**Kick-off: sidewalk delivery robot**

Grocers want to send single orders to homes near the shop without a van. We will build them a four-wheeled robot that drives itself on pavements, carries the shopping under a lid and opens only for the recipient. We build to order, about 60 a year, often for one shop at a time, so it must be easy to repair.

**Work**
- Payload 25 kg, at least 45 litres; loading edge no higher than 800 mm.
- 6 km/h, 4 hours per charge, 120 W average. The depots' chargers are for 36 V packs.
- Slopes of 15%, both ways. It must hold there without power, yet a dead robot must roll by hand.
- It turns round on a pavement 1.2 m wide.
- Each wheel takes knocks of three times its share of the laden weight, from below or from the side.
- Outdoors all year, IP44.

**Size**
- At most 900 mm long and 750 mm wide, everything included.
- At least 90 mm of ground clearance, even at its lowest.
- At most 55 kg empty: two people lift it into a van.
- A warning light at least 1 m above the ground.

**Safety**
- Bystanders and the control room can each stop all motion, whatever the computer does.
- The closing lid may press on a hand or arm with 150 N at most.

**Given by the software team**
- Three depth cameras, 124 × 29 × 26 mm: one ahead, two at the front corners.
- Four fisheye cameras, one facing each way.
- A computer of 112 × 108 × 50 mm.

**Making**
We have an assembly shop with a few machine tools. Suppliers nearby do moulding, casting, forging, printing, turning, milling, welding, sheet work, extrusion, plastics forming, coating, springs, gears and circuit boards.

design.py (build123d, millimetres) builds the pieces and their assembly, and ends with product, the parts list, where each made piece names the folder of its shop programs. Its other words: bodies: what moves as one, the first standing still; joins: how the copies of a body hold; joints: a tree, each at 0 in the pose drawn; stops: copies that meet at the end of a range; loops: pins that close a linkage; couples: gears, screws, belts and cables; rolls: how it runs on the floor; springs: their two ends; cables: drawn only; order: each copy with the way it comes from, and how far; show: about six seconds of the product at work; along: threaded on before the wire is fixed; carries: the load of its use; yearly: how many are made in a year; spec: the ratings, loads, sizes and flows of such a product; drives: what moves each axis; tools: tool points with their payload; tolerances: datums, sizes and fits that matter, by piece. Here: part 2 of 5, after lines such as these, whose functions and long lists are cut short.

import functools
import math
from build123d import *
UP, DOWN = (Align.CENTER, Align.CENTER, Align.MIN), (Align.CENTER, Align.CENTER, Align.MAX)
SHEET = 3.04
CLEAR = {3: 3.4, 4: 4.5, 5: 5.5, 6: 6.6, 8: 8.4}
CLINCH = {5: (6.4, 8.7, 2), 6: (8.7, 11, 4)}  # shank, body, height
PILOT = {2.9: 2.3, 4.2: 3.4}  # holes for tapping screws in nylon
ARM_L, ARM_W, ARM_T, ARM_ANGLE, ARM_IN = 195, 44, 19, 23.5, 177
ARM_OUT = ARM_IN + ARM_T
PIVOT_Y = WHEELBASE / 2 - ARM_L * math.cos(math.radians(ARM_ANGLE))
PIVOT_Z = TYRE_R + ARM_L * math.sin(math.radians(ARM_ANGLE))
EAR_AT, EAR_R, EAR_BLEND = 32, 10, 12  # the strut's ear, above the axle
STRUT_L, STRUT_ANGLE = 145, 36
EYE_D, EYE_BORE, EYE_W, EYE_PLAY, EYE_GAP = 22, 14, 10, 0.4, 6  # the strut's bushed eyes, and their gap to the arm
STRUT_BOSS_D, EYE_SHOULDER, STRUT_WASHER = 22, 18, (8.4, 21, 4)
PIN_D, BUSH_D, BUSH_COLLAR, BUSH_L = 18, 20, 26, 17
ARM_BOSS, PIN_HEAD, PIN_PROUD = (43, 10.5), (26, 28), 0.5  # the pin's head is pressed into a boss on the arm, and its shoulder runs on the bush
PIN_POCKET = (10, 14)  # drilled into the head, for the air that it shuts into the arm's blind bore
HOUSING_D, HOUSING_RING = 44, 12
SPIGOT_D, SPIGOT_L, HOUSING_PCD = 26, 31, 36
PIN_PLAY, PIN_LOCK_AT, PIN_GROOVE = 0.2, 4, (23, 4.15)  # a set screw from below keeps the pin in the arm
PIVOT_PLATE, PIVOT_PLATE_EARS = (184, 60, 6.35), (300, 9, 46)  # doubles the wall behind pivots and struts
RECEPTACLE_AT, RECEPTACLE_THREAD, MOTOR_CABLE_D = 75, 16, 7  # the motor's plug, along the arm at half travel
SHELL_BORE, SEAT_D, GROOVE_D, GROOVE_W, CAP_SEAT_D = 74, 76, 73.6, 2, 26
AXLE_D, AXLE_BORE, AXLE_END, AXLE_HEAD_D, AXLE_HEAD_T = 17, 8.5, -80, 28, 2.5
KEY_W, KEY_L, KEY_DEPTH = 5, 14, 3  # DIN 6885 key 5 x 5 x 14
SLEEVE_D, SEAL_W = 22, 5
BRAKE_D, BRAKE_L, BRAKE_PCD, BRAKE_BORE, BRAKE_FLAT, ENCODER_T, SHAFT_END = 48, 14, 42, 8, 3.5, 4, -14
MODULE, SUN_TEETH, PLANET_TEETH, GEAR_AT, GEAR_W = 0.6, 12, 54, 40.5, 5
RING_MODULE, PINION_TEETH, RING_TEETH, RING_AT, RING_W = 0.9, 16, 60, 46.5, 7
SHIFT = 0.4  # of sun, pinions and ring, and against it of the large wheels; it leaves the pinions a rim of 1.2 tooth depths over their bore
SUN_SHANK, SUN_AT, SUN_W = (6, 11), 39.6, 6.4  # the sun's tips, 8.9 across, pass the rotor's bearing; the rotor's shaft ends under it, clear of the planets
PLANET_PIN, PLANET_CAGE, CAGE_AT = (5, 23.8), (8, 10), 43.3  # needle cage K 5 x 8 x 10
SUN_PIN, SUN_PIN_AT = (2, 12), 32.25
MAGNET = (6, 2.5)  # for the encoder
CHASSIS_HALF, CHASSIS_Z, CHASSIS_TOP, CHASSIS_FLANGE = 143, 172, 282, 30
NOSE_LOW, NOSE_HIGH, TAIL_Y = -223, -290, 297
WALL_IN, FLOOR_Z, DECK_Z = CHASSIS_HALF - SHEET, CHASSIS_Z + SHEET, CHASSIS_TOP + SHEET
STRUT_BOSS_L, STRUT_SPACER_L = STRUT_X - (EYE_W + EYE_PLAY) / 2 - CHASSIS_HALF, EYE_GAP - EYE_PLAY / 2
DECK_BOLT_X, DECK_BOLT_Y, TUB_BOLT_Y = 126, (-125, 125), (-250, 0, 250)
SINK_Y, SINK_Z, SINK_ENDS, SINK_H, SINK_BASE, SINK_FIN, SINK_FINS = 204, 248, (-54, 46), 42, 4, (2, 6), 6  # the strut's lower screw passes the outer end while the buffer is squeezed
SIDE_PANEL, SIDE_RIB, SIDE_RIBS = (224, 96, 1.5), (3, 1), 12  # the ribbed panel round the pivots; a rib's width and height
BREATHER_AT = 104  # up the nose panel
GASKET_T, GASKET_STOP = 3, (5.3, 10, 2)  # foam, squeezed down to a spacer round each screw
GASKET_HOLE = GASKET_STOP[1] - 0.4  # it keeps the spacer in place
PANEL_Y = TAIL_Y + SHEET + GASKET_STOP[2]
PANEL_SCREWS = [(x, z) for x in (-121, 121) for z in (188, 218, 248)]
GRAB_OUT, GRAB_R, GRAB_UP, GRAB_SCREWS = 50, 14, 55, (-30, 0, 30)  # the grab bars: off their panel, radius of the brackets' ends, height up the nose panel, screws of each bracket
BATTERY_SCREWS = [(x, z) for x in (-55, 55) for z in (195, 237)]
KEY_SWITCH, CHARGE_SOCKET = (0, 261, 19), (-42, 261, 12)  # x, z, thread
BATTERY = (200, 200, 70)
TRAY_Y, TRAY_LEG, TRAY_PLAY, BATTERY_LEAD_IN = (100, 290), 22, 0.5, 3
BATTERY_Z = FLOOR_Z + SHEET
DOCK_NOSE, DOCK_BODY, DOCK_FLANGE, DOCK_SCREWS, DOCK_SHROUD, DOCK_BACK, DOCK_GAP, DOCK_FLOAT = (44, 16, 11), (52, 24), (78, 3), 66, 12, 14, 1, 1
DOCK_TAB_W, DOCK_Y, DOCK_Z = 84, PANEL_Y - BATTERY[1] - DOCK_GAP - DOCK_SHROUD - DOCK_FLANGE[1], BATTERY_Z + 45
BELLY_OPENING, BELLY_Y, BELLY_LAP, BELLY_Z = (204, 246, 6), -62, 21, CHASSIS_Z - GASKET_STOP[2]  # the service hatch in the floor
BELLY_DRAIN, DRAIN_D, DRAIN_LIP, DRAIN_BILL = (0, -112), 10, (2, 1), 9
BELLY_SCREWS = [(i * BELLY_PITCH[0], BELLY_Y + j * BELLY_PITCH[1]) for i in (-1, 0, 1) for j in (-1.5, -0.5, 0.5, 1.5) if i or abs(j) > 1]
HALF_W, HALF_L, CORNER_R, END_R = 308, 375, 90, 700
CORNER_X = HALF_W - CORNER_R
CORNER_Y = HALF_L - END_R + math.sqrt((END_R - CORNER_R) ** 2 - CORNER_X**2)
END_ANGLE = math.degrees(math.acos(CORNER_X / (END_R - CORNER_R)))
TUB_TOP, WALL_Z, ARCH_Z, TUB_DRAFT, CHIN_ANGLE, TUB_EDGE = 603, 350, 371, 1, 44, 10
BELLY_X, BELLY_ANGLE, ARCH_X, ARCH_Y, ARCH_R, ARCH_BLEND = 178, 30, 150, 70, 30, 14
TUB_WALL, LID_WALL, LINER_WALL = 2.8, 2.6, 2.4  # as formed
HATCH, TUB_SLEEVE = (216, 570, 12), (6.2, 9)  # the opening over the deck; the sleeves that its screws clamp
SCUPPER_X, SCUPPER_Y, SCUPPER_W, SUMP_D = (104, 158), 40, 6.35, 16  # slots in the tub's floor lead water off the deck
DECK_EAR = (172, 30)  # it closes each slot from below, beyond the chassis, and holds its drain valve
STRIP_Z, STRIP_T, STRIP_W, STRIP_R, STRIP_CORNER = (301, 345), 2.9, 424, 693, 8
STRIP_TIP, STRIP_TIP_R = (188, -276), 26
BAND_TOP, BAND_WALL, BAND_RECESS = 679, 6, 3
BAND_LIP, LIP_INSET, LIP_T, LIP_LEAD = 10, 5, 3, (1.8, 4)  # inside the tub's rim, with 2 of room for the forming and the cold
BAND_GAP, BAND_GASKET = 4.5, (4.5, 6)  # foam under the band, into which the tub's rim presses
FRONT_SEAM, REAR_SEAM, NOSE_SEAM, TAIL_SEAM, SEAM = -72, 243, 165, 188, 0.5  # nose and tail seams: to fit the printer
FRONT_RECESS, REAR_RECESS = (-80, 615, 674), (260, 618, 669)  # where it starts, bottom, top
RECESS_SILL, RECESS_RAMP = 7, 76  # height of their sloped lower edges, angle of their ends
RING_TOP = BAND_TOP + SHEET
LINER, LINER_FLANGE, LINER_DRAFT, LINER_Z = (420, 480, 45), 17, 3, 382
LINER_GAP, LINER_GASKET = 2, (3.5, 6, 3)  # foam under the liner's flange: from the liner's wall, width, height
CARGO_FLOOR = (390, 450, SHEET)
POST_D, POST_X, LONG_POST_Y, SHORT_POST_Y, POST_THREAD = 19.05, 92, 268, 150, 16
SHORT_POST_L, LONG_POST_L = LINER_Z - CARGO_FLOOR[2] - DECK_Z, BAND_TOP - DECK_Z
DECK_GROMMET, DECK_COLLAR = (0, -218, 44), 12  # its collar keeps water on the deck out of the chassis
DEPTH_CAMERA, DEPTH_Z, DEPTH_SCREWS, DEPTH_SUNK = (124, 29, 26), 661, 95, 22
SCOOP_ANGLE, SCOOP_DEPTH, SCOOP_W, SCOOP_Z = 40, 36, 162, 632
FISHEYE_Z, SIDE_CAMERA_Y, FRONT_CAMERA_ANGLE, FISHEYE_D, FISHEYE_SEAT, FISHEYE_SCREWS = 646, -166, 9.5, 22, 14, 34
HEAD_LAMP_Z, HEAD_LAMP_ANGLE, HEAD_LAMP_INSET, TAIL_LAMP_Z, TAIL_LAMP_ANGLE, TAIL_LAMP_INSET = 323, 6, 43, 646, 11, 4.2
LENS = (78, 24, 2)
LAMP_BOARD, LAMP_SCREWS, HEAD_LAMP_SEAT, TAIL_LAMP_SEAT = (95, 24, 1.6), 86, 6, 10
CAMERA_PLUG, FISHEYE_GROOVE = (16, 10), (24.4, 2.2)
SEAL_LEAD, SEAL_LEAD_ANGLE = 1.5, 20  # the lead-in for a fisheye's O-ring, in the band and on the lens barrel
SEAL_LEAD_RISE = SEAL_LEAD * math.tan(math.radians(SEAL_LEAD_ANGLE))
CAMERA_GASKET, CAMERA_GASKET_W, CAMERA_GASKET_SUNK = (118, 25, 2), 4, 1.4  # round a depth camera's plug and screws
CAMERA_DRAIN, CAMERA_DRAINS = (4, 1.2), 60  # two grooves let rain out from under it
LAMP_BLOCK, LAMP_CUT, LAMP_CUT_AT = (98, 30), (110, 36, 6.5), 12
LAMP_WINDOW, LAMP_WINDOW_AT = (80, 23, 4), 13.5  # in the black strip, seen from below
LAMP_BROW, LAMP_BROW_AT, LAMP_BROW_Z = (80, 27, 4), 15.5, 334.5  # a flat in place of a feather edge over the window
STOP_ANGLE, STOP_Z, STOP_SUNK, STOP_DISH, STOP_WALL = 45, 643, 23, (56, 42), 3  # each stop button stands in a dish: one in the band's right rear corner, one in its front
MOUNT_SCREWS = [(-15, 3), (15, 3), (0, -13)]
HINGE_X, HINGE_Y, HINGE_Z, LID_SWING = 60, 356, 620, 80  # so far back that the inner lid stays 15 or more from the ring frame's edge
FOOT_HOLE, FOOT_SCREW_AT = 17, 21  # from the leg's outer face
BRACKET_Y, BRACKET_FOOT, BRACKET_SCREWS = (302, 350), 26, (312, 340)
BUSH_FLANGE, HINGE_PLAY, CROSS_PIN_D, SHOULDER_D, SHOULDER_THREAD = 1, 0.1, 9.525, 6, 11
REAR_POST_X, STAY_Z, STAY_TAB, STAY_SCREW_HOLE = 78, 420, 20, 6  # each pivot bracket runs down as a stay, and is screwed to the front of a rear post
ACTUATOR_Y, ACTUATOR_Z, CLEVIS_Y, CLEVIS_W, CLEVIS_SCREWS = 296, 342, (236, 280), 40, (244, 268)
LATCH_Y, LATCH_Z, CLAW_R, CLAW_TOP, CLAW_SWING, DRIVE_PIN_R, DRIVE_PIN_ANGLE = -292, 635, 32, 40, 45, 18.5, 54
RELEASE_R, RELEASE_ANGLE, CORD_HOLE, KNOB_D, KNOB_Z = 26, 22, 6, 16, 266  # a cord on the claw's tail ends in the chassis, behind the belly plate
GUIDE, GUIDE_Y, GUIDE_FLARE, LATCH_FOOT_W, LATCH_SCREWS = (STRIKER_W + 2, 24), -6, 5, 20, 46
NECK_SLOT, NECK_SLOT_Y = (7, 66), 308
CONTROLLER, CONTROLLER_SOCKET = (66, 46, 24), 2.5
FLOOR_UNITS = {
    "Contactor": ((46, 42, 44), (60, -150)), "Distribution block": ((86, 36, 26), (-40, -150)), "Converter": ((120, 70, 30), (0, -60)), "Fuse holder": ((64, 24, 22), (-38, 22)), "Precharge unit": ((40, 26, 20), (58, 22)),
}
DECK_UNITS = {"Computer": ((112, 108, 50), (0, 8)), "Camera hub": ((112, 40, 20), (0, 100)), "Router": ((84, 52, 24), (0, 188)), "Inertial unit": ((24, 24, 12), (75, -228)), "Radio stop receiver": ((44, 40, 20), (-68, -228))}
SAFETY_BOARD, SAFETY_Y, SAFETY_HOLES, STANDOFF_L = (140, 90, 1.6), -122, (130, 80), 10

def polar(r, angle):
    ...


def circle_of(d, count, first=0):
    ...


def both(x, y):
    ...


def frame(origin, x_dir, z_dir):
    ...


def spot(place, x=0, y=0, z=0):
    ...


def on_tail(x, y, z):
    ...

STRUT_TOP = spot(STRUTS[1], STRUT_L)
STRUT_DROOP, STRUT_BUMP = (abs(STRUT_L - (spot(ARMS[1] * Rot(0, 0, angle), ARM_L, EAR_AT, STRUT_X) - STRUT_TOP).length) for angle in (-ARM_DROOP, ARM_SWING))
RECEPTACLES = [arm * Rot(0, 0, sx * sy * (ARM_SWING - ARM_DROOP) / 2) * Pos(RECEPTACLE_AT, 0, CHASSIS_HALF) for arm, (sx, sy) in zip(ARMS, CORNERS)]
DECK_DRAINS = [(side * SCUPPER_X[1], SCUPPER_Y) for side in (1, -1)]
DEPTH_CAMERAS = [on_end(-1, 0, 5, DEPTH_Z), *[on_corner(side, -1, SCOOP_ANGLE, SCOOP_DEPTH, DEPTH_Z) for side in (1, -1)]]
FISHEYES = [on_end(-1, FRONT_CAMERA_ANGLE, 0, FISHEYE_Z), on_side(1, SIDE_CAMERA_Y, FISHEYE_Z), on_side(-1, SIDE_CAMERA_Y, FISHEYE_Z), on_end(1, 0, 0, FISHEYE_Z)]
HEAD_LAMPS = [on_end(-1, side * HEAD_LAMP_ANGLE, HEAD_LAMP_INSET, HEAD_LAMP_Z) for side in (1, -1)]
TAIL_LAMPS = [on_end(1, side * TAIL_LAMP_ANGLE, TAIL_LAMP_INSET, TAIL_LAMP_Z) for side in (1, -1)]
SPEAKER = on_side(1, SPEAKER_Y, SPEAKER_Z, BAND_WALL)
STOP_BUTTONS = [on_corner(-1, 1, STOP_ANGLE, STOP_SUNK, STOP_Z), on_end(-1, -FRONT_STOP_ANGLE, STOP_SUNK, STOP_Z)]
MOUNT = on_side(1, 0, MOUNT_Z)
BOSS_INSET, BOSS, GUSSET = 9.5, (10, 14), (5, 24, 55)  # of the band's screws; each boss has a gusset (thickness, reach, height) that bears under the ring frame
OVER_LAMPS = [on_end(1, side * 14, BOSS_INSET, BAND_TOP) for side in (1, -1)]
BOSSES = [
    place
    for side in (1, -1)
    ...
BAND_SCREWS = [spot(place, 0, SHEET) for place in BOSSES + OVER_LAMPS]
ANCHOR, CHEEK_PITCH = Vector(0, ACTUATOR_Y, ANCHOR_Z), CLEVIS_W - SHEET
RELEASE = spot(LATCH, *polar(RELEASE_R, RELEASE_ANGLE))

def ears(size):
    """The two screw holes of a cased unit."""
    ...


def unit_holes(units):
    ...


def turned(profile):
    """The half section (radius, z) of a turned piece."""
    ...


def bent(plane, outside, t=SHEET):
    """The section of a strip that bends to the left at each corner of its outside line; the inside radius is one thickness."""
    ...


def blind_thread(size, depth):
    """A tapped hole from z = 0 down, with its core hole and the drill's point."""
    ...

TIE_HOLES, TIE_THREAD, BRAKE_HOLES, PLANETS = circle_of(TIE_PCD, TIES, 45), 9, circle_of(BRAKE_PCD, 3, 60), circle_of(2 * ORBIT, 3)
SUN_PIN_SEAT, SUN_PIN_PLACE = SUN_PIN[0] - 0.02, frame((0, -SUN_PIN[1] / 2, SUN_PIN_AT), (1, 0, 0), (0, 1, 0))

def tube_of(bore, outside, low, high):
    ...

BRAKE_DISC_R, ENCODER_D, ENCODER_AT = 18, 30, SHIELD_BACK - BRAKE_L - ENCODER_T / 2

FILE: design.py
def make_encoder():
    with BuildPart() as encoder:
        with BuildSketch():
            Circle(ENCODER_D / 2)
            with PolarLocations(BRAKE_PCD / 4, 3, start_angle=60):
                SlotCenterToCenter(BRAKE_PCD / 2, 7)
            with Locations(*BRAKE_HOLES):
                Circle(1.6, mode=Mode.SUBTRACT)
        extrude(amount=-ENCODER_T)
        Cylinder(6, MAGNET[1] + 0.3, align=DOWN, mode=Mode.SUBTRACT)
    return encoder.part


def make_sun():
    with BuildPart() as sun:
        Cylinder(MODULE * SUN_TEETH / 2 - 0.05, SUN_W, align=UP)
        Cylinder(SUN_SHANK[0] / 2, SUN_SHANK[1], align=DOWN)
        with Locations(Pos(0, 0, -SUN_AT) * SUN_PIN_PLACE):
            Cylinder(SUN_PIN_SEAT / 2, SUN_PIN[1], align=UP, mode=Mode.SUBTRACT)
    return sun.part


def ring(bore, outside, low, high):
    with BuildPart() as piece:
        revolve(tube_of(bore, outside, low, high), Axis.Z)
    return piece.part


def make_planet():
    """Its hardened bore is the needles' outer race; a lip at the large wheel's end keeps their cage under the load."""
    wheel, pinion, root = MODULE * PLANET_TEETH / 2 - 0.05, RING_MODULE * PINION_TEETH / 2 - 0.05, RING_MODULE * (PINION_TEETH / 2 - 1.25 + SHIFT)
    lip, race, step, shoulder = PLANET_PIN[0] / 2 + 0.2, PLANET_CAGE[0] / 2, RING_AT - GEAR_AT, CAGE_AT - GEAR_AT - 0.2
    with BuildPart() as planet:
        revolve(turned([(lip, 0), (wheel, 0), (wheel, GEAR_W), (root, GEAR_W), (root, step), (pinion, step), (pinion, step + RING_W), (race, step + RING_W), (race, shoulder), (lip, shoulder)]), Axis.Z)
    return planet.part


def make_ring_gear():
    return ring(RING_MODULE * RING_TEETH + 0.1, SEAT_D + 0.1, 0, RING_W)  # shrunk in with retaining compound; 0.045 of the grip is left at 80 C


def bearing_rings(size):
    bore, outside, width = size
    part = bore + 0.32 * (outside - bore)
    return ring(bore, part, 0, width), ring(part + 0.5, outside, 0, width)


def make_shaft_seal():
    with BuildPart() as seal:
        revolve(turned([(SLEEVE_D / 2, 0), (17.5, 0), (17.5, SEAL_W), (16, SEAL_W), (16, 1.5), (13, 1.5), (13, SEAL_W - 1), (SLEEVE_D / 2, SEAL_W - 1.5)]), Axis.Z)
    return seal.part


def o_ring(bore, cord):
    with BuildPart() as seal:
        Torus((bore + cord) / 2, cord / 2)
    return seal.part


# ---- Suspension ----

ARM_BORE, LEAD_IN, PIN_DEPTH = AXLE_D + 0.03, 0.5, PIN_HEAD[1] - PIN_PROUD
KEYWAY_TO = AXLE_D / 2 + KEY_W - KEY_DEPTH + 0.3


def arm_outline(hand):
    with BuildSketch() as outline:
        with Locations((ARM_L / 2, 0)):
            SlotCenterToCenter(ARM_L, ARM_W)
        with Locations((ARM_L, hand * EAR_AT / 2)):
            SlotCenterToCenter(EAR_AT, 2 * EAR_R, rotation=90)
        fillet([v for v in outline.vertices() if abs(abs(v.X - ARM_L) - EAR_R) < 0.01 and hand * v.Y < ARM_W / 2 + 0.01], EAR_BLEND - 4)
    return outline.sketch


def pin_lock(hand, r):
    """A place on the set screw's axis, r from the pivot: z points out through the arm's lower edge."""
    return frame((0, -hand * r, PIN_LOCK_AT), (1, 0, 0), (0, -hand, 0))


def swing_arm(hand):
    with BuildPart() as arm:
        extrude(arm_outline(hand), ARM_T)
        Cylinder(ARM_BOSS[0] / 2, ARM_BOSS[1], align=DOWN)
        with Locations(Pos(0, 0, -ARM_BOSS[1]) * Rot(180, 0, 0)):
            CounterSinkHole(PIN_HEAD[0] / 2, PIN_HEAD[0] / 2 + LEAD_IN, PIN_DEPTH, counter_sink_angle=90)
        with Locations((ARM_L, 0, ARM_T)):
            CounterSinkHole(ARM_BORE / 2, ARM_BORE / 2 + LEAD_IN, counter_sink_angle=90)
        with Locations((ARM_L - KEYWAY_TO / 2, 0, 0)):
            Box(KEYWAY_TO, KEY_W, ARM_T, align=UP, mode=Mode.SUBTRACT)
        with Locations((ARM_L, hand * EAR_AT, ARM_T)):
            Hole(4)  # M8 for the strut's screw
        with Locations(pin_lock(hand, 0)):
            Cylinder(2, ARM_W / 2, align=UP, mode=Mode.SUBTRACT)  # M4
    return arm.part


def make_swing_arm_a():
    return swing_arm(1)


def make_swing_arm_b():
    return swing_arm(-1)


PIN_FACE = -ARM_T - ARM_BOSS[1] - PIN_PROUD
HOUSING_L = ARM_OUT + PIN_FACE - BUSH_FLANGE - CHASSIS_HALF
HOUSING_PROFILE = [
    (BUSH_D / 2 + 0.5, -SPIGOT_L), (SPIGOT_D / 2 - 0.8, -SPIGOT_L), (SPIGOT_D / 2, 0.8 - SPIGOT_L), (SPIGOT_D / 2, 0), (HOUSING_D / 2, 0), (HOUSING_D / 2, HOUSING_L - 0.8), (HOUSING_D / 2 - 0.8, HOUSING_L),
    (BUSH_D / 2 + 0.5, HOUSING_L), (BUSH_D / 2, HOUSING_L - 0.5), (BUSH_D / 2, 0.5 - SPIGOT_L),
]
HOUSING_HOLES, HOUSING_THREAD, RING_GROOVE = circle_of(HOUSING_PCD, 4, 45), 12, (HOUSING_D - 1.6, 2)


def make_pivot_housing():
    with BuildPart() as housing:
        revolve(turned(HOUSING_PROFILE), Axis.Z)
        revolve(tube_of(RING_GROOVE[0], HOUSING_D + 1, HOUSING_RING, HOUSING_RING + RING_GROOVE[1]), Axis.Z, mode=Mode.SUBTRACT)
        with Locations(*[Pos(x, y) * Rot(180, 0, 0) for x, y in HOUSING_HOLES]):
            add(blind_thread(5, HOUSING_THREAD), mode=Mode.SUBTRACT)
    return housing.part


PIN_SHOULDER = CHASSIS_HALF - SPIGOT_L - BUSH_FLANGE - PIN_PLAY - ARM_OUT
PIN_END, PIN_THREAD_L, PIN_RELIEF = PIN_FACE + PIN_HEAD[1], 17, (7.7, 3)
PIN_PRESS = PIN_HEAD[0] / 2 + 0.025  # 49 MPa in the boss; a knock of 145 N m at the wheel adds 56 at the seat's ends, a turn on the spot 23
PIN_GROOVE_SPAN = tuple(PIN_LOCK_AT - ARM_T + way * PIN_GROOVE[1] / 2 for way in (-1, 1))
PIN_PROFILE = [
    (0, PIN_SHOULDER - PIN_THREAD_L), (3.8, PIN_SHOULDER - PIN_THREAD_L), (5, PIN_SHOULDER - PIN_THREAD_L + 1.2), (5, PIN_SHOULDER), (PIN_D / 2 - 0.5, PIN_SHOULDER), (PIN_D / 2 - 0.02, PIN_SHOULDER + 1), (PIN_D / 2 - 0.02, PIN_FACE),
    (PIN_PRESS, PIN_FACE), (PIN_PRESS, PIN_END - 0.8), (PIN_PRESS - 0.4, PIN_END), (0, PIN_END),
]


def make_pivot_pin():
    pocket, floor = PIN_POCKET[0] / 2, PIN_END - PIN_POCKET[1]
    with BuildPart() as pin:
        revolve(turned(PIN_PROFILE), Axis.Z)
        revolve(tube_of(PIN_RELIEF[0], 11, PIN_SHOULDER - PIN_RELIEF[1], PIN_SHOULDER), Axis.Z, mode=Mode.SUBTRACT)
        revolve(tube_of(PIN_GROOVE[0], PIN_HEAD[0] + 1, *PIN_GROOVE_SPAN), Axis.Z, mode=Mode.SUBTRACT)
        revolve(turned([(0, PIN_END), (pocket, PIN_END), (pocket, floor), (0, floor - 0.6 * pocket)]), Axis.Z, mode=Mode.SUBTRACT)
    return pin.part


def flanged_bush(bore, outside, flange, length):
    with BuildPart() as bush:
        revolve(turned([(bore / 2, BUSH_FLANGE), (flange / 2, BUSH_FLANGE), (flange / 2, 0), (outside / 2, 0), (outside / 2, BUSH_FLANGE - length), (bore / 2, BUSH_FLANGE - length)]), Axis.Z)
    return bush.part


def pivot_holes():
    with BuildSketch() as holes:
        with Locations((-PIVOT_Y, 0), (PIVOT_Y, 0)):
            Circle(SPIGOT_D / 2 + 0.1)
            with Locations(*HOUSING_HOLES):
                Circle(CLEAR[5] / 2)
        with Locations(*[(way * STRUT_TOP.Y, STRUT_TOP.Z - PIVOT_Z) for way in (-1, 1)]):
            Circle(CLEAR[8] / 2)
    return holes.sketch


def make_pivot_plate():
    span, low, high = PIVOT_PLATE_EARS
    with BuildPart() as plate:
        with BuildSketch() as outline:
            Rectangle(*PIVOT_PLATE[:2])
            with Locations((0, (low + high) / 2)):
                Rectangle(span, high - low)
            fillet(outline.vertices(), 8)
            add(pivot_holes(), mode=Mode.SUBTRACT)
        extrude(amount=PIVOT_PLATE[2])
    return plate.part


def eye_seat(foot, length):
    """The half section of a stand-off whose journal carries one of the strut's eyes; an M8 screw clamps it."""
    bore, journal, top = CLEAR[8] / 2, EYE_BORE / 2 - 0.02, length + EYE_W + EYE_PLAY
    return [(bore, 0), (foot / 2, 0), (foot / 2, length / 3), (EYE_SHOULDER / 2, length), (journal, length), (journal, top - 0.3), (journal - 0.3, top), (bore, top)]


STRUT_BOSS_PROFILE, STRUT_SPACER_PROFILE = eye_seat(STRUT_BOSS_D, STRUT_BOSS_L), eye_seat(2 * EAR_R - 1.5, STRUT_SPACER_L)


def make_strut_boss():
    return revolved(STRUT_BOSS_PROFILE)


def make_strut_spacer():
    return revolved(STRUT_SPACER_PROFILE)


# The strut gives 216 N as drawn and 45 N more for each mm. At the wheel that is 89 N as drawn, the empty robot's load, 150 N (laden) at 3 degrees and 257 N at 11.
# There the buffer on its rod takes over. With 3 g laden, 1.7 kN, the upper stand-off needs a clamp of 12 kN: the eyes' screws are set to 25 N m, 16 to 22 kN, which is 260 MPa at most on a journal's end.
ALONG_X = Location((0, 0, 0), (0, 90, 0))
STRUT_D, STRUT_BORE, STRUT_ROD, STRUT_NECK = 20, 17.5, 8, 14
TUBE_END, STRUT_FLOOR, STRUT_GUIDE, PISTON_T, BUFFER_D = 104, 17, 6, 4, 14
PISTON_AT = TUBE_END - STRUT_GUIDE - STRUT_DROOP - PISTON_T
STRUT_SPRING = (17, 3.5)  # outside, wire


def strut_eye(x, way):
    """The eye at x, with its shank along way."""
    with BuildPart() as eye:
        with Locations((x, 0, 0)):
            Cylinder(EYE_D / 2, EYE_W)
            with Locations(Rot(0, 90 * way, 0)):
                Cylinder(EYE_W / 2 - 0.5, STRUT_NECK, align=UP)
            Cylinder(EYE_BORE / 2, EYE_W, mode=Mode.SUBTRACT)
    return eye.part


def make_strut_tube():
    outside, bore, guide = STRUT_D / 2, STRUT_BORE / 2, STRUT_ROD / 2 + 0.05
    wall = [(0, STRUT_NECK), (outside - 2, STRUT_NECK), (outside, STRUT_NECK + 2), (outside, TUBE_END - 1), (outside - 1, TUBE_END), (guide, TUBE_END), (guide, TUBE_END - STRUT_GUIDE), (bore, TUBE_END - STRUT_GUIDE), (bore, STRUT_FLOOR), (0, STRUT_FLOOR)]
    with BuildPart() as tube:
        revolve(turned(wall).moved(ALONG_X), Axis.X)
        add(strut_eye(0, 1))
    return tube.part


def make_strut_rod():
    piston, end = STRUT_BORE / 2 - 0.05, STRUT_L - STRUT_NECK
    with BuildPart() as rod:
        revolve(turned([(0, PISTON_AT), (piston, PISTON_AT), (piston, PISTON_AT + PISTON_T), (STRUT_ROD / 2, PISTON_AT + PISTON_T), (STRUT_ROD / 2, end), (BUFFER_D / 2, end), (BUFFER_D / 2, end + 2), (0, end + 2)]).moved(ALONG_X), Axis.X)
        add(strut_eye(STRUT_L, -1))
    return rod.part


def make_strut_spring():
    return ring(STRUT_SPRING[0] - 2 * STRUT_SPRING[1], STRUT_SPRING[0], 0, PISTON_AT - STRUT_FLOOR)


def make_strut_buffer():
    return ring(STRUT_ROD, BUFFER_D, TUBE_END + STRUT_BUMP, STRUT_L - STRUT_NECK)


ELBOW_RISE, ELBOW_REACH, ELBOW_BACK, PLUG_D, PLUG_L, PLUG_NOSE = 12, 20, 10, 13, 22, (10.5, 11)  # the nine-pin plug of bicycle hub motors, made to pass an axle's nut
MOTOR_PLUG = Location((ELBOW_REACH, 0, ELBOW_RISE), (0, 90, 0))


def make_motor_receptacle():
    with BuildPart() as elbow:
        Cylinder(RECEPTACLE_THREAD / 2, ELBOW_BACK, align=DOWN)
        with BuildSketch():
            RegularPolygon(10, 6, major_radius=False)
        extrude(amount=3)
        Box(RECEPTACLE_THREAD, RECEPTACLE_THREAD, ELBOW_RISE + 8, align=UP)
        with Locations(MOTOR_PLUG):
            Cylinder(7.5, ELBOW_REACH, align=DOWN)
            Cylinder(PLUG_NOSE[0] / 2 - 0.02, PLUG_NOSE[1] + 1, align=DOWN, mode=Mode.SUBTRACT)  # it grips and seals on the plug's nose
    return elbow.part


def make_motor_plug():
    return revolved([(0, -PLUG_NOSE[1]), (PLUG_NOSE[0] / 2 - 0.5, -PLUG_NOSE[1]), (PLUG_NOSE[0] / 2, 1 - PLUG_NOSE[1]), (PLUG_NOSE[0] / 2, 0), (PLUG_D / 2, 0), (PLUG_D / 2, PLUG_L - 8), (MOTOR_CABLE_D / 2 + 1, PLUG_L), (0, PLUG_L)])


# ---- Chassis ----

NOSE_FOOT, NOSE_HEAD = Vector(0, NOSE_LOW, CHASSIS_Z + 2 * SHEET), Vector(0, NOSE_HIGH, CHASSIS_TOP - 2 * SHEET)
NOSE = frame(NOSE_FOOT, (1, 0, 0), Vector(1, 0, 0).cross(NOSE_HEAD - NOSE_FOOT))
NOSE_TONGUE = (2 * (WALL_IN - SHEET), 2.3)  # between the channel's bends it reaches to 0.2 from the floor's edge, for a tight weld
FLANGE_NUTS = [(side * DECK_BOLT_X, y) for y in (*DECK_BOLT_Y, *TUB_BOLT_Y) for side in (1, -1)]
# The grab bars, front and rear: z looks out of the panel, y up; the rear one shares the rear panel's screws
GRAB_X = PANEL_SCREWS[-1][0] - FOOT_HOLE
GRABS = [NOSE * Pos(0, GRAB_UP, SHEET), on_tail(0, PANEL_Y + SHEET, PANEL_SCREWS[1][1])]
GRAB_HOLES = [(side * (GRAB_X + FOOT_HOLE), y) for side in (1, -1) for y in GRAB_SCREWS]
GRAB_ENDS = [grab * Pos(side * (GRAB_X + SHEET), 0, GRAB_OUT) * Rot(0, 90 * side, 0) for grab in GRABS for side in (1, -1)]


def make_chassis():
    lip = CHASSIS_HALF - CHASSIS_FLANGE
    with BuildPart() as chassis:
        extrude(bent(Plane.XZ.offset(-TAIL_Y), [(-lip, CHASSIS_TOP), (-CHASSIS_HALF, CHASSIS_TOP), (-CHASSIS_HALF, CHASSIS_Z), (CHASSIS_HALF, CHASSIS_Z), (CHASSIS_HALF, CHASSIS_TOP), (lip, CHASSIS_TOP)]), TAIL_Y - NOSE_HIGH, dir=(0, -1, 0))
        with BuildSketch(Plane.YZ):
            Polygon((NOSE_HIGH, CHASSIS_Z), (NOSE_LOW, CHASSIS_Z), (NOSE_LOW, NOSE_FOOT.Z), (NOSE_HIGH, NOSE_HEAD.Z), align=None)
            with Locations((0, PIVOT_Z)):
                add(pivot_holes())
            for way in (-1, 1):
                with Locations((way * spot(RECEPTACLES[1]).Y, spot(RECEPTACLES[1]).Z)):
                    Circle(RECEPTACLE_THREAD / 2 + 0.15)
                with Locations(*[(way * SINK_Y + x, SINK_Z) for x, _ in ears(CONTROLLER)]):
                    Circle(CLEAR[4] / 2)
        extrude(amount=CHASSIS_HALF, both=True, mode=Mode.SUBTRACT)
        with Locations(*[(x, y, CHASSIS_TOP) for x, y in FLANGE_NUTS]):
            Cylinder(CLINCH[6][0] / 2, SHEET, align=DOWN, mode=Mode.SUBTRACT)
        with BuildSketch(Plane.XY.offset(CHASSIS_Z)):
            add(belly_opening())
            with Locations(*BELLY_SCREWS):
                Circle(CLINCH[5][0] / 2)
        extrude(amount=SHEET, mode=Mode.SUBTRACT)
    return chassis.part


def belly_opening(lap=0):
    with BuildSketch() as opening:
        with Locations((0, BELLY_Y)):
            RectangleRounded(BELLY_OPENING[0] + 2 * lap, BELLY_OPENING[1] + 2 * lap, BELLY_OPENING[2] + lap / 4)
    return opening.sketch


def make_belly_plate():
    """It drops out with the fuses, contactor and converter, and opens the way to the pivots, the front controllers and the lid's release cord."""
    with BuildPart() as plate:
        with BuildSketch():
            add(belly_opening(BELLY_LAP))
            for holes, d in ((BELLY_SCREWS, CLEAR[5]), (unit_holes(FLOOR_UNITS), 3), ([BELLY_DRAIN], DRAIN_D)):
                with Locations(*holes):
                    Circle(d / 2, mode=Mode.SUBTRACT)
        extrude(amount=SHEET)
    return plate.part


def make_belly_gasket():
    with BuildPart() as gasket:
        with BuildSketch():
            add(belly_opening(BELLY_LAP))
            add(belly_opening(), mode=Mode.SUBTRACT)
            with Locations(*BELLY_SCREWS):
                Circle(GASKET_HOLE / 2, mode=Mode.SUBTRACT)
        extrude(amount=GASKET_T)
    return gasket.part


def make_nose_panel():
    with BuildPart() as panel:
        Box(2 * CHASSIS_HALF, (NOSE_HEAD - NOSE_FOOT).length + 6.5, SHEET, align=(Align.CENTER, Align.MIN, Align.MIN))
        Box(*NOSE_TONGUE, SHEET, align=(Align.CENTER, Align.MAX, Align.MIN))
        with Locations((0, BREATHER_AT, SHEET)):
            Hole(2.5)  # M5
        with Locations(*[(x, GRAB_UP + y, SHEET) for x, y in GRAB_HOLES]):
            Hole(CLINCH[5][0] / 2)
    return panel.part


def side_section():
    """Corners of the ribbed profile, across and out from the wall."""
    (_, high, base), (width, rise) = SIDE_PANEL, SIDE_RIB
    corners = [(high / 2, 0), (high / 2, base)]
    for k in range(SIDE_RIBS):
        y = high / 2 - (k + 0.5) * high / SIDE_RIBS
        corners += [(y + width / 2, base), (y + width / 2, base + rise), (y - width / 2, base + rise), (y - width / 2, base)]
    return [*corners, (-high / 2, base), (-high / 2, 0)]


SIDE_PANEL_Z, SIDE_PANEL_HOLE = (CHASSIS_Z + CHASSIS_TOP) / 2, HOUSING_D + 1
SIDE_PANEL_HOLES = [(way * PIVOT_Y, PIVOT_Z - SIDE_PANEL_Z) for way in (-1, 1)]


def make_side_panel():
    with BuildPart() as panel:
        with BuildSketch(Plane.YZ):
            Polygon(*side_section(), align=None)
        extrude(amount=SIDE_PANEL[0] / 2, both=True)
        with Locations(*SIDE_PANEL_HOLES):
            Hole(SIDE_PANEL_HOLE / 2)
    return panel.part


def tail_outline(screw_hole):
    """The chassis's end, seen from behind, with the rear panel's six screws."""
    with BuildSketch() as outline:
        with Locations((0, (CHASSIS_Z + CHASSIS_TOP) / 2)):
            RectangleRounded(2 * CHASSIS_HALF, CHASSIS_TOP - CHASSIS_Z, 2 * SHEET)
        with Locations(*PANEL_SCREWS):
            Circle(screw_hole / 2, mode=Mode.SUBTRACT)
    return outline.sketch


def battery_opening():
    with BuildSketch() as opening:
        with Locations((0, BATTERY_Z - 0.5)):
            Rectangle(BATTERY[0] + 6, BATTERY[2] + 2.5, align=(Align.CENTER, Align.MIN))
        with Locations((-(KEY_SWITCH[0] + CHARGE_SOCKET[0]) / 2 - 1, KEY_SWITCH[1] - 6)):
            Rectangle(76, 39)
        fillet(opening.vertices(), 2)
    return opening.sketch


def make_rear_frame():
    with BuildPart() as rear:
        with BuildSketch():
            add(tail_outline(CLINCH[5][0]))
            add(battery_opening(), mode=Mode.SUBTRACT)
        extrude(amount=SHEET)
    return rear.part


def make_rear_gasket():
    with BuildPart() as gasket:
        with BuildSketch():
            add(tail_outline(GASKET_HOLE))
            add(battery_opening(), mode=Mode.SUBTRACT)
        extrude(amount=GASKET_T)
    return gasket.part


def make_rear_panel():
    with BuildPart() as panel:
        with BuildSketch():
            add(tail_outline(CLEAR[5]))
            with Locations(*BATTERY_SCREWS):
                Circle(CLEAR[5] / 2, mode=Mode.SUBTRACT)
            for x, z, d in (KEY_SWITCH, CHARGE_SOCKET):
                with Locations((-x, z)):
                    Circle(d / 2 + 0.2, mode=Mode.SUBTRACT)
        extrude(amount=SHEET)
    return panel.part


DOCK_HOLES = [(way * DOCK_SCREWS / 2, 0) for way in (-1, 1)]
DOCK_IN_TRAY = on_tail(0, DOCK_Y - TRAY_Y[0], DOCK_Z - FLOOR_Z)


def make_battery_tray():
    """Its sides guide the pack to the dock."""
    half, tab, top = BATTERY[0] / 2 + TRAY_PLAY + SHEET, DOCK_Y - SHEET - TRAY_Y[0], DOCK_Z - FLOOR_Z + DOCK_BODY[1] / 2 + 8
    with BuildPart() as tray:
        extrude(bent(Plane.XZ, [(-half, TRAY_LEG), (-half, 0), (half, 0), (half, TRAY_LEG)]), TRAY_Y[1] - TRAY_Y[0], dir=(0, 1, 0))
        extrude(bent(Plane.YZ, [(tab, top), (tab, 0), (0, 0)]), DOCK_TAB_W / 2, both=True)
        with BuildSketch():
            with Locations((0, (TRAY_Y[1] - TRAY_Y[0]) / 2)):
                RectangleRounded(140, 140, 12)  # welded to the floor round this window
        extrude(amount=SHEET, mode=Mode.SUBTRACT)
        with BuildSketch(Plane(DOCK_IN_TRAY)):
            RectangleRounded(DOCK_BODY[0] + 2 * DOCK_FLOAT, DOCK_BODY[1] + 2 * DOCK_FLOAT, 2)
            with Locations(*DOCK_HOLES):
                Circle(2)  # M4
        extrude(amount=-SHEET, mode=Mode.SUBTRACT)
    return tray.part


def sink_section():
    """Corners of the finned profile, across and out from the wall."""
    step = (SINK_H - SINK_FIN[0]) / (SINK_FINS - 1)
    corners = [(SINK_H / 2, 0), (-SINK_H / 2, 0)]
    for k in range(SINK_FINS):
        y = k * step - SINK_H / 2
        corners += [(y, SINK_BASE)] * (k > 0) + [(y, SINK_BASE + SINK_FIN[1]), (y + SINK_FIN[0], SINK_BASE + SINK_FIN[1])] + [(y + SINK_FIN[0], SINK_BASE)] * (k < SINK_FINS - 1)
    return corners[::-1]


def make_heat_sink():
    with BuildPart() as sink:
        with BuildSketch(Plane.YZ.offset(SINK_ENDS[0])):
            Polygon(*sink_section(), align=None)
        extrude(amount=SINK_ENDS[1] - SINK_ENDS[0])
        with Locations(*ears(CONTROLLER)):
            Cylinder(2, SINK_BASE, align=UP, mode=Mode.SUBTRACT)  # M4
    return sink.part


FRONT_POSTS, REAR_POSTS = [(side * POST_X, -LONG_POST_Y) for side in (1, -1)], [(side * REAR_POST_X, LONG_POST_Y) for side in (1, -1)]
LONG_POSTS, SHORT_POSTS = FRONT_POSTS + REAR_POSTS, both(POST_X, SHORT_POST_Y)
STANDOFFS = [(x, SAFETY_Y + y) for x, y in both(SAFETY_HOLES[0] / 2, SAFETY_HOLES[1] / 2)]
CHEEKS = [(CLEVIS_W / 2 - SHEET - k * CHEEK_PITCH, 0) for k in range(3)]  # the actuator stands between the first two, the lid's strut between the last two
CHEEK_HOLES = [(FOOT_HOLE, y) for y in CLEVIS_SCREWS]
CLEVIS_NUTS = [(x + hole, y) for x, _ in CHEEKS for hole, y in CHEEK_HOLES]


def make_deck():
    front = NOSE_HIGH - 8
    with BuildPart() as deck:
        with BuildSketch():
            with Locations((0, (TAIL_Y + SHEET + front) / 2)):
                RectangleRounded(2 * CHASSIS_HALF, TAIL_Y + SHEET - front, 5)
            with Locations((0, SCUPPER_Y)):
                RectangleRounded(2 * DECK_EAR[0], DECK_EAR[1], 10)
            for holes, d in ((FLANGE_NUTS + LONG_POSTS + SHORT_POSTS, CLEAR[6]), (unit_holes(DECK_UNITS) + STANDOFFS, 3), (CLEVIS_NUTS, CLINCH[5][0]), ([DECK_GROMMET[:2]], DECK_GROMMET[2]), ([(0, RELEASE.Y)], CORD_HOLE), (DECK_DRAINS, DRAIN_D)):
                with Locations(*holes):
                    Circle(d / 2, mode=Mode.SUBTRACT)
        extrude(amount=SHEET)
    return deck.part


def post(length):
    with BuildPart() as bar:
        Cylinder(POST_D / 2, length, align=UP)
        with Locations(Pos(0, 0, length), Rot(180, 0, 0)):
            add(blind_thread(6, POST_THREAD), mode=Mode.SUBTRACT)
    return bar.part


def make_long_post():
    return post(LONG_POST_L)


STAY_HOLE = frame((0, -POST_D / 2, STAY_Z - DECK_Z), (1, 0, 0), (0, -1, 0))


def make_rear_post():
    with BuildPart() as bar:
        add(post(LONG_POST_L))
        with Locations(STAY_HOLE):
            Cylinder(2.5, POST_D, align=DOWN, mode=Mode.SUBTRACT)  # M5
    return bar.part


def make_short_post():
    return post(SHORT_POST_L)


def make_grab_bar():
    return post(2 * GRAB_X)


def make_grab_bracket():
    """One of four: its foot is screwed to a panel, and its leg holds one end of a grab bar."""
    half, tip = GRAB_SCREWS[-1] + 8, polar(GRAB_R, 20)
    with BuildPart() as bracket:
        extrude(bent(Plane.XZ, [(0, GRAB_OUT + GRAB_R + 1), (0, 0), (BRACKET_FOOT, 0)]), half, both=True)
        with BuildSketch(Plane.YZ):
            edge = [(half, 0), (half, 8), (tip[0], GRAB_OUT + tip[1])]
            Polygon(*edge, *[(-y, z) for y, z in edge[::-1]], align=None)
            with Locations((0, GRAB_OUT)):
                Circle(GRAB_R)
                Circle(CLEAR[6] / 2, mode=Mode.SUBTRACT)
        extrude(amount=BRACKET_FOOT, mode=Mode.INTERSECT)
        with Locations(*[(FOOT_HOLE, y, 0) for y in GRAB_SCREWS]):
            Cylinder(CLEAR[5] / 2, SHEET, align=UP, mode=Mode.SUBTRACT)
    return bracket.part


def make_cargo_floor():
    with BuildPart() as floor:
        with BuildSketch():
            RectangleRounded(*CARGO_FLOOR[:2], 35)
            with Locations(*SHORT_POSTS):
                Circle(CLEAR[6] / 2, mode=Mode.SUBTRACT)
        extrude(amount=CARGO_FLOOR[2])
    return floor.part


# ---- Tub, lamp strips and liner ----


def plan(z, inset=0.0, size=1.0):
    """The body's outline at height z, drawn in by inset and then scaled by size."""

    def corner(angle, side):
        x, y = polar(CORNER_R - inset, angle)
        return Vector(side * (CORNER_X + x), CORNER_Y + y) * size

    with BuildSketch(Plane.XY.offset(z)) as outline:
        with BuildLine():
            for way in (1, -1):
                ThreePointArc(*[corner(angle, 1) * way for angle in (0, END_ANGLE / 2, END_ANGLE)])
                ThreePointArc(corner(END_ANGLE, 1) * way, (0, way * size * (HALF_L - inset)), corner(END_ANGLE, -1) * way)
                ThreePointArc(*[corner(angle, -1) * way for angle in (END_ANGLE, END_ANGLE / 2, 0)])
                Line(corner(0, -1) * way, corner(0, 1) * -way)
        make_face()
    return outline.sketch


def creases(part, below):
    """The edges under that height at which two faces meet at an angle."""
    beside = {}
    for face in part.faces():
        for edge in face.edges():
            beside.setdefault(edge, []).append(face)
    return [edge for edge, faces in beside.items() if len(faces) == 2 and edge.bounding_box().min.Z < below and faces[0].normal_at(edge @ 0.5).get_angle(faces[1].normal_at(edge @ 0.5)) > 3]


@functools.cache
def tub_body(wall=0.0):
    """The tub as a solid, its skin moved in by wall."""
    tan = lambda angle: math.tan(math.radians(angle))
    top, floor = TUB_TOP + abs(wall), DECK_Z + wall
    chin = WALL_Z + wall * tan((CHIN_ANGLE + TUB_DRAFT) / 2)
    belly, arch = BELLY_X - wall * tan(BELLY_ANGLE / 2), ARCH_Z - DECK_Z - wall * tan(22.5)
    with BuildPart() as well:
        with BuildSketch(Plane.XY.offset(ARCH_Z + wall)):
            with Locations((ARCH_X + arch, ARCH_Y + arch)):
                RectangleRounded(400, 400, ARCH_R + wall * tan(22.5), align=(Align.MIN, Align.MIN))
        extrude(amount=-100, taper=-45)
        fillet(well.faces().sort_by(Axis.Z)[-1].edges(), ARCH_BLEND + wall)
    with BuildPart() as tub:
        extrude(plan(top, wall - abs(wall) * tan(TUB_DRAFT)), chin - top, taper=TUB_DRAFT)
        extrude(tub.faces().sort_by(Axis.Z)[0], chin - floor, taper=CHIN_ANGLE)
        with BuildSketch(Plane.XZ):
            side = [(belly, floor), (belly + 200, floor + 200 * tan(BELLY_ANGLE)), (belly + 200, top + 10)]
            Polygon(*side, *[(-x, z) for x, z in side[::-1]], align=None)
        extrude(amount=HALF_L + 10, both=True, mode=Mode.INTERSECT)
        for cut in (well.part, well.part.mirror(Plane.YZ)):
            with PolarLocations(0, 2):
                add(cut, mode=Mode.SUBTRACT)
        fillet(creases(tub.part, TUB_TOP - 1), TUB_EDGE - wall)
    return tub.part


TUB_HOLES = [(x, y, TUB_SLEEVE[1] + 2 if y in TUB_BOLT_Y else 14) for x, y in FLANGE_NUTS]  # the tub grows and shrinks round its sleeves
TUB_HOLES += [(x, y, SUMP_D) for x, y in DECK_DRAINS]


def under_head_lamps(size, ahead):
    """An opening for each head lamp, seen from above."""
    with BuildSketch() as openings:
        for side, lamp in zip((1, -1), HEAD_LAMPS):
            middle = spot(lamp, 0, 0, ahead)
            with Locations(Location((middle.X, middle.Y), side * HEAD_LAMP_ANGLE)):
                RectangleRounded(*size)
    return openings.sketch


def tub_openings():
    with BuildSketch() as openings:
        RectangleRounded(*HATCH)
        add(under_head_lamps(LAMP_CUT, LAMP_CUT_AT))
    return openings.sketch


def make_tub():
    with BuildPart() as tub:
        add(tub_body())
        add(tub_body(TUB_WALL), mode=Mode.SUBTRACT)
        extrude(tub_openings(), WALL_Z, mode=Mode.SUBTRACT)
        for x, y, d in TUB_HOLES:
            with Locations((x, y, DECK_Z)):
                Cylinder(d / 2, 4 * TUB_WALL, mode=Mode.SUBTRACT)
        with BuildSketch(Plane.XY.offset(DECK_Z)):
            with Locations(*[(side * sum(SCUPPER_X) / 2, SCUPPER_Y) for side in (1, -1)]):
                SlotCenterToCenter(SCUPPER_X[1] - SCUPPER_X[0], SCUPPER_W)
        extrude(amount=2 * TUB_WALL, both=True, mode=Mode.SUBTRACT)
    return tub.part


def lamp_block(seat, ahead):
    """What carries a lamp: its back takes the board, and it reaches ahead of the lens."""
    with BuildPart() as block:
        with Locations((0, 0, -seat)):
            Box(*LAMP_BLOCK, seat + ahead, align=UP)
    return block.part


LAMP_HOLES = [(way * LAMP_SCREWS / 2, 0) for way in (-1, 1)]


def lamp_room(seat):
    with BuildPart() as room:
        with BuildSketch(Plane.XY.offset(-LENS[2])):
            RectangleRounded(LENS[0] + 0.5, LENS[1] + 0.5, 3.2)
        extrude(amount=50)
        with BuildSketch():
            RectangleRounded(LENS[0] - 4, LENS[1] - 4, 2)
        extrude(amount=-seat)
        with Locations(*[(x, y, -seat) for x, y in LAMP_HOLES]):
            Cylinder(PILOT[2.9] / 2, 8.5, align=UP)
    return room.part


def strip_outline():
    """The routed edge of the strip, seen from above."""
    with BuildSketch() as outline:
        with Locations((0, STRIP_TIP[1] + STRIP_TIP_R + 10)):
            Rectangle(STRIP_W, 200, align=(Align.CENTER, Align.MAX))
        with Locations((0, END_R - HALF_L)):
            Circle(STRIP_R, mode=Mode.INTERSECT)
        fillet(outline.vertices().sort_by(Axis.Y)[:2], STRIP_CORNER)
    return outline.sketch


def strip_corners():
    """What is routed off round the strip's two tips, seen from above."""
    with BuildSketch() as corners:
        for side in (1, -1):
            with Locations((side * STRIP_TIP[0], STRIP_TIP[1])):
                Rectangle(4 * STRIP_TIP_R, 2 * STRIP_TIP_R, align=(Align.CENTER, Align.MIN))
                Circle(STRIP_TIP_R, mode=Mode.SUBTRACT)
    return corners.sketch


def black_strip(windows):
    """It lies on the tub's chin and runs round into both wheel arches."""
    with BuildPart() as strip:
        with Locations((0, STRIP_TIP[1] + STRIP_TIP_R, STRIP_Z[0])):
            Box(2 * HALF_W, 200, STRIP_Z[1] - STRIP_Z[0], align=(Align.CENTER, Align.MAX, Align.MIN))
        add(tub_body(-STRIP_T), mode=Mode.INTERSECT)
        add(tub_body(), mode=Mode.SUBTRACT)
        extrude(strip_outline(), WALL_Z, mode=Mode.INTERSECT)
        extrude(strip_corners(), WALL_Z, mode=Mode.SUBTRACT)
        if windows:
            extrude(under_head_lamps(LAMP_WINDOW, LAMP_WINDOW_AT), WALL_Z, mode=Mode.SUBTRACT)
            extrude(under_head_lamps(LAMP_BROW, LAMP_BROW_AT), LAMP_BROW_Z, mode=Mode.SUBTRACT)
    return strip.part


def make_front_strip():
    return black_strip(True)


def make_rear_strip():
    return black_strip(False)


def make_head_lamp_housing():
    """Its slanted face and flange are bonded to the back of the strip."""
    lamp = HEAD_LAMPS[0]
    with BuildPart() as housing:
        with BuildSketch(Plane.XZ):
            with Locations((0, LAMP_CUT_AT)):
                RectangleRounded(LAMP_CUT[0] - 2, LAMP_CUT[1] - 2, LAMP_CUT[2] - 1)
        extrude(amount=LAMP_BLOCK[1], both=True)
        with Locations(lamp.inverse()):
            add(tub_body(TUB_WALL), mode=Mode.SUBTRACT)
        add(lamp_block(HEAD_LAMP_SEAT, 26))
        with Locations(lamp.inverse()):
            add(tub_body(), mode=Mode.INTERSECT)
        add(lamp_room(HEAD_LAMP_SEAT), mode=Mode.SUBTRACT)
    return housing.part


def make_lamp_lens():
    with BuildPart() as lens:
        with BuildSketch():
            RectangleRounded(*LENS[:2], 3)
        extrude(amount=LENS[2])
    return lens.part


def make_lamp_board():
    with BuildPart() as board:
        with BuildSketch():
            Rectangle(*LAMP_BOARD[:2])
            with Locations(*LAMP_HOLES):
                Circle(1.6, mode=Mode.SUBTRACT)
        extrude(amount=LAMP_BOARD[2])
    return board.part


def make_tail_lamp_board():
    """The head lamp's board with red LEDs."""
    return make_lamp_board()


def make_safety_board():
    with BuildPart() as board:
        with BuildSketch():
            Rectangle(*SAFETY_BOARD[:2])
            with GridLocations(*SAFETY_HOLES, 2, 2):
                Circle(1.6, mode=Mode.SUBTRACT)
        extrude(amount=SAFETY_BOARD[2])
    return board.part


DIMPLE, LINER_LIP = (30, 6), 7  # over the cargo floor's screws, and round the flange


@functools.cache
def liner_body(wall=0.0, skirt=0.0):
    """The liner as a solid, its skin moved in by wall."""
    top, brim = RING_TOP + LINER_GAP + wall, LINER_FLANGE - wall
    with BuildPart() as liner:
        with BuildSketch(Plane.XY.offset(top)):
            RectangleRounded(LINER[0] - 2 * wall, LINER[1] - 2 * wall, LINER[2] - wall)
        extrude(amount=LINER_Z + wall - top, taper=LINER_DRAFT)
        fillet(liner.faces().sort_by(Axis.Z)[0].edges(), 16 - wall)
        with Locations(*[(x, y, LINER_Z + wall) for x, y in SHORT_POSTS]):
            Cone(DIMPLE[0] / 2 + 0.4 * wall, DIMPLE[0] / 2 - DIMPLE[1] + 0.4 * wall, DIMPLE[1], align=UP, mode=Mode.SUBTRACT)
        with BuildSketch(Plane.XY.offset(top)):
            RectangleRounded(LINER[0] + 2 * brim, LINER[1] + 2 * brim, LINER[2] + brim)
        extrude(amount=LINER_LIP + skirt, taper=-LINER_DRAFT)
        flange = liner.faces().filter_by_position(Axis.Z, top - 0.01, top + 0.01).filter_by(Plane.XY)[0]
        throat, edge = flange.inner_wires()[0].edges(), flange.outer_wire().edges()
        fillet(throat, 2 + wall)
        fillet(edge, 4.5 - wall)
    return liner.part


def make_liner():
    with BuildPart() as liner:
        add(liner_body())
        add(liner_body(LINER_WALL), mode=Mode.SUBTRACT)
    return liner.part


def make_liner_gasket():
    gap, width, high = LINER_GASKET
    with BuildPart() as gasket:
        with BuildSketch():
            for grow, mode in ((gap + width, Mode.ADD), (gap, Mode.SUBTRACT)):
                RectangleRounded(LINER[0] + 2 * grow, LINER[1] + 2 * grow, LINER[2] + grow, mode=mode)
        extrude(amount=high)
    return gasket.part


LID_SEAL, LID_SEAL_INSET = (7, 20), 2  # behind the lid's skirt; its bulb of 7 is squeezed by 2 on the ring frame's rim


def make_lid_seal():
    width, high = LID_SEAL
    with BuildPart() as seal:
        with BuildSketch():
            add(plan(0, LID_SEAL_INSET - width / 2))
            add(plan(0, LID_SEAL_INSET + width / 2), mode=Mode.SUBTRACT)
        extrude(amount=-high)
        fillet(seal.edges().group_by(Axis.Z)[0], 3.4)
    return seal.part


def make_band_gasket():
    with BuildPart() as gasket:
        with BuildSketch():
            add(plan(0))
            add(plan(0, BAND_GASKET[0]), mode=Mode.SUBTRACT)
        extrude(amount=-BAND_GASKET[1])
    return gasket.part


# ---- Sensor band and ring frame ----


def stadium_block(length, height, low, high):
    with BuildPart() as block:
        with BuildSketch(Plane.XY.offset(low)):
            SlotOverall(length, height)
        extrude(amount=high - low)
    return block.part


def scoop(wall):
    """The hollow round a corner camera, open at the top, grown by wall."""
    with BuildPart() as hollow:
        with BuildSketch(Plane.XY.offset(-wall)):
            with Locations((0, SCOOP_Z + 6 - DEPTH_Z - wall)):
                RectangleRounded(SCOOP_W - 14 + 2 * wall, 90, 18 + wall, align=(Align.CENTER, Align.MIN))
        extrude(amount=SCOOP_DEPTH + wall + 4, taper=-10)
    return hollow.part


def stop_dish(wall):
    """The hollow round the stop button, grown by wall."""
    with BuildPart() as hollow:
        with BuildSketch(Plane.XY.offset(-wall)):
            RectangleRounded(STOP_DISH[0] + 2 * wall, STOP_DISH[1] + 2 * wall, 18 + wall)
        extrude(amount=STOP_SUNK + wall + 1, taper=-10)
    return hollow.part


def camera_seal(room=0.0):
    """The outline of a depth camera's gasket, or with room, of its groove."""
    length, high, _ = CAMERA_GASKET
    with BuildSketch() as outline:
        SlotOverall(length + 2 * room, high + 2 * room)
        SlotOverall(length - 2 * (CAMERA_GASKET_W + room), high - 2 * (CAMERA_GASKET_W + room), mode=Mode.SUBTRACT)
    return outline.sketch


def screw_boss(high):
    """It hangs under the ring frame, joined to the wall over its whole width, with a gusset of that height."""
    wall, (thick, reach, _) = BOSS_INSET - BAND_WALL + 1, GUSSET
    with BuildPart() as boss:
        with BuildSketch(Plane.XZ):
            Circle(BOSS[0] / 2)
            Rectangle(BOSS[0], wall, align=(Align.CENTER, Align.MIN))
        extrude(amount=BOSS[1])
        with BuildSketch(Plane.YZ):
            Polygon((0, wall), (-high, wall), (-4, -reach), (0, -reach), align=None)
        extrude(amount=thick / 2, both=True)
    return boss.part


DEPTH_HOLES = [(way * DEPTH_SCREWS / 2, 0) for way in (-1, 1)]
FISHEYE_HOLES = [(way * FISHEYE_SCREWS / 2, 0) for way in (-1, 1)]
DEPTH_PLUG_X, FAR = -25, 400


def recess(way, start, low, high):
    """The sunk panel that wraps round the band's front (-1) or rear (1)."""
    with BuildPart() as sunk:
        with BuildSketch(Plane.YZ):
            with Locations((start + way * FAR / 2, (low + high) / 2)):
                RectangleRounded(FAR, high - low, 9)
        extrude(amount=HALF_W + 5, both=True)
        loft([plan(low - 1, -0.5), plan(low + RECESS_SILL, BAND_RECESS), plan(high + 1, BAND_RECESS)], ruled=True, mode=Mode.SUBTRACT)
        with BuildSketch(Plane.XY.offset(low - 1)):
            with Locations((0, start - way)):
                Trapezoid(2 * HALF_W + 1, 30, RECESS_RAMP, rotation=90 - 90 * way, align=(Align.CENTER, Align.MIN))
        extrude(amount=high - low + 2, mode=Mode.SUBTRACT)
    return sunk.part


@functools.cache
def band():
    """The whole band; its sections are cut from it."""
    gasket_groove = extrude(camera_seal(0.2), -CAMERA_GASKET_SUNK)
    with BuildPart() as skin:
        extrude(plan(TUB_TOP + BAND_GAP), BAND_TOP - TUB_TOP - BAND_GAP)
    with BuildPart() as walls:
        with Locations(*DEPTH_CAMERAS[1:]):
            add(scoop(3.5))
        with Locations(*STOP_BUTTONS):
            add(stop_dish(STOP_WALL))
        extrude(plan(TUB_TOP, BAND_RECESS + 1), BAND_TOP - TUB_TOP, mode=Mode.INTERSECT)
    with BuildPart() as lip:
        foot, high = TUB_TOP - BAND_LIP, BAND_LIP + BAND_GAP + LIP_T
        loft([plan(foot, LIP_INSET + LIP_LEAD[0]), plan(foot + LIP_LEAD[1], LIP_INSET)], ruled=True)
        extrude(plan(foot + LIP_LEAD[1], LIP_INSET), high - LIP_LEAD[1])
        extrude(plan(foot, LIP_INSET + LIP_T), high, mode=Mode.SUBTRACT)
    with BuildPart() as whole:
        add(skin.part)
        extrude(plan(TUB_TOP, BAND_WALL), BAND_TOP - TUB_TOP, mode=Mode.SUBTRACT)
        add(lip.part)
        for places, high in ((BOSSES, GUSSET[2]), (OVER_LAMPS, BOSS[1])):
            with Locations(*places):
                add(screw_boss(high))
        add([recess(-1, *FRONT_RECESS), recess(1, *REAR_RECESS)], mode=Mode.SUBTRACT)
        add(walls.part)
        with Locations(*DEPTH_CAMERAS[1:]):
            add(scoop(0), mode=Mode.SUBTRACT)
        with Locations(*STOP_BUTTONS):
            add(stop_dish(0), mode=Mode.SUBTRACT)
            Cylinder(STOP_D / 2 + 0.15, STOP_WALL, align=DOWN, mode=Mode.SUBTRACT)
        with Locations(*DEPTH_CAMERAS):
            add(stadium_block(DEPTH_CAMERA[0] + 6, DEPTH_CAMERA[1] + 6, -DEPTH_SUNK - 4, -0.5))
            add(stadium_block(DEPTH_CAMERA[0] + 0.8, DEPTH_CAMERA[1] + 0.8, -DEPTH_SUNK, 8), mode=Mode.SUBTRACT)
            with Locations(*[(x, y, -DEPTH_SUNK) for x, y in DEPTH_HOLES]):
                Cylinder(CLEAR[4] / 2, 4, align=DOWN, mode=Mode.SUBTRACT)
            with Locations((DEPTH_PLUG_X, 0, -DEPTH_SUNK)):
                Box(*CAMERA_PLUG, 4, align=DOWN, mode=Mode.SUBTRACT)
            with Locations((0, 0, -DEPTH_SUNK)):
                add(gasket_groove, mode=Mode.SUBTRACT)
                with Locations(*[(way * CAMERA_DRAINS / 2, -DEPTH_CAMERA[1] / 2 - 0.4) for way in (-1, 1)]):
                    Box(CAMERA_DRAIN[0], 2 * CAMERA_DRAIN[1], DEPTH_SUNK + 8, align=UP, mode=Mode.SUBTRACT)
        for place in FISHEYES:
            with BuildSketch(Plane(place).offset(-BAND_WALL + 1)):
                Circle(19) if place is FISHEYES[0] else RectangleRounded(56, 50, 19)
            extrude(amount=BAND_WALL + (-1.5 if place is FISHEYES[0] else 2))
        with Locations(*FISHEYES):
            with Locations((0, 0, -FISHEYE_SEAT)):
                Box(FISHEYE_SCREWS + 10, 30, FISHEYE_SEAT - BAND_WALL + 1.5, align=UP)
                Cylinder(FISHEYE_D / 2 + 0.3, 20, align=UP, mode=Mode.SUBTRACT)
                Cylinder(FISHEYE_GROOVE[0] / 2, SEAL_LEAD + FISHEYE_GROOVE[1], align=UP, mode=Mode.SUBTRACT)  # for an O-ring 22 x 1.5, greased
                Cone(FISHEYE_GROOVE[0] / 2 + SEAL_LEAD_RISE, FISHEYE_GROOVE[0] / 2, SEAL_LEAD, align=UP, mode=Mode.SUBTRACT)
                with Locations(*FISHEYE_HOLES):
                    Cylinder(PILOT[2.9] / 2, 8.5, align=UP, mode=Mode.SUBTRACT)
            with Locations((0, 0, -1.5)):
                Cone(FISHEYE_D / 2 + 4, FISHEYE_D / 2 + 9, 5, align=UP, mode=Mode.SUBTRACT)
        with Locations(*TAIL_LAMPS):
            add(lamp_block(TAIL_LAMP_SEAT, -0.8))
            add(lamp_room(TAIL_LAMP_SEAT), mode=Mode.SUBTRACT)
        with Locations(*[Pos(p.X, p.Y, BAND_TOP) for p in BAND_SCREWS]):
            Cylinder(PILOT[4.2] / 2, 12, align=DOWN, mode=Mode.SUBTRACT)
        with Locations(SPEAKER):
            with Locations((0, 0), *circle_of(12, 6), *circle_of(24, 12)):
                Cylinder(1.25, BAND_WALL, align=UP, mode=Mode.SUBTRACT)
        with Locations(MOUNT):
            Cylinder(3, BAND_WALL, align=DOWN, mode=Mode.SUBTRACT)
            with Locations(*MOUNT_SCREWS):
                Cylinder(CLEAR[4] / 2, BAND_WALL, align=DOWN, mode=Mode.SUBTRACT)
    return whole.part


def make_camera_gasket():
    with BuildPart() as gasket:
        extrude(camera_seal(), CAMERA_GASKET[2])
    return gasket.part


def band_section(x0, x1, y0, y1):
    with BuildPart() as section:
        add(band())
        with Locations(((x0 + x1) / 2, (y0 + y1) / 2, TUB_TOP)):
            Box(abs(x1 - x0) - SEAM, abs(y1 - y0) - SEAM, 200, mode=Mode.INTERSECT)
    return section.part


def make_band_front():
    return band_section(-NOSE_SEAM, NOSE_SEAM, -FAR, 0)


def make_band_rear():
    return band_section(-TAIL_SEAM, TAIL_SEAM, REAR_SEAM, FAR)


def make_band_front_left():
    return band_section(NOSE_SEAM, FAR, -FAR, FRONT_SEAM)


def make_band_front_right():
    return band_section(-FAR, -NOSE_SEAM, -FAR, FRONT_SEAM)


def make_band_left():
    return band_section(0, FAR, FRONT_SEAM, REAR_SEAM)


def make_band_right():
    return band_section(-FAR, 0, FRONT_SEAM, REAR_SEAM)


def make_band_rear_left():
    return band_section(TAIL_SEAM, FAR, REAR_SEAM, FAR)


def make_band_rear_right():
    return band_section(-FAR, -TAIL_SEAM, REAR_SEAM, FAR)


def flat(points):
    return [(p.X, p.Y) for p in points]


HINGE_COLLARS, LATCH_COLLAR = [(side * HINGE_X, NECK_SLOT_Y) for side in (1, -1)], (0, LATCH_Y + GUIDE_Y)


def opening(size, grow, z=0):
    """An opening in the ring frame at height z, grown all round."""
    with BuildSketch(Plane.XY.offset(z)) as outline:
        RectangleRounded(size[0] + 2 * grow, size[1] + 2 * grow, 1 + grow)
    return outline.sketch
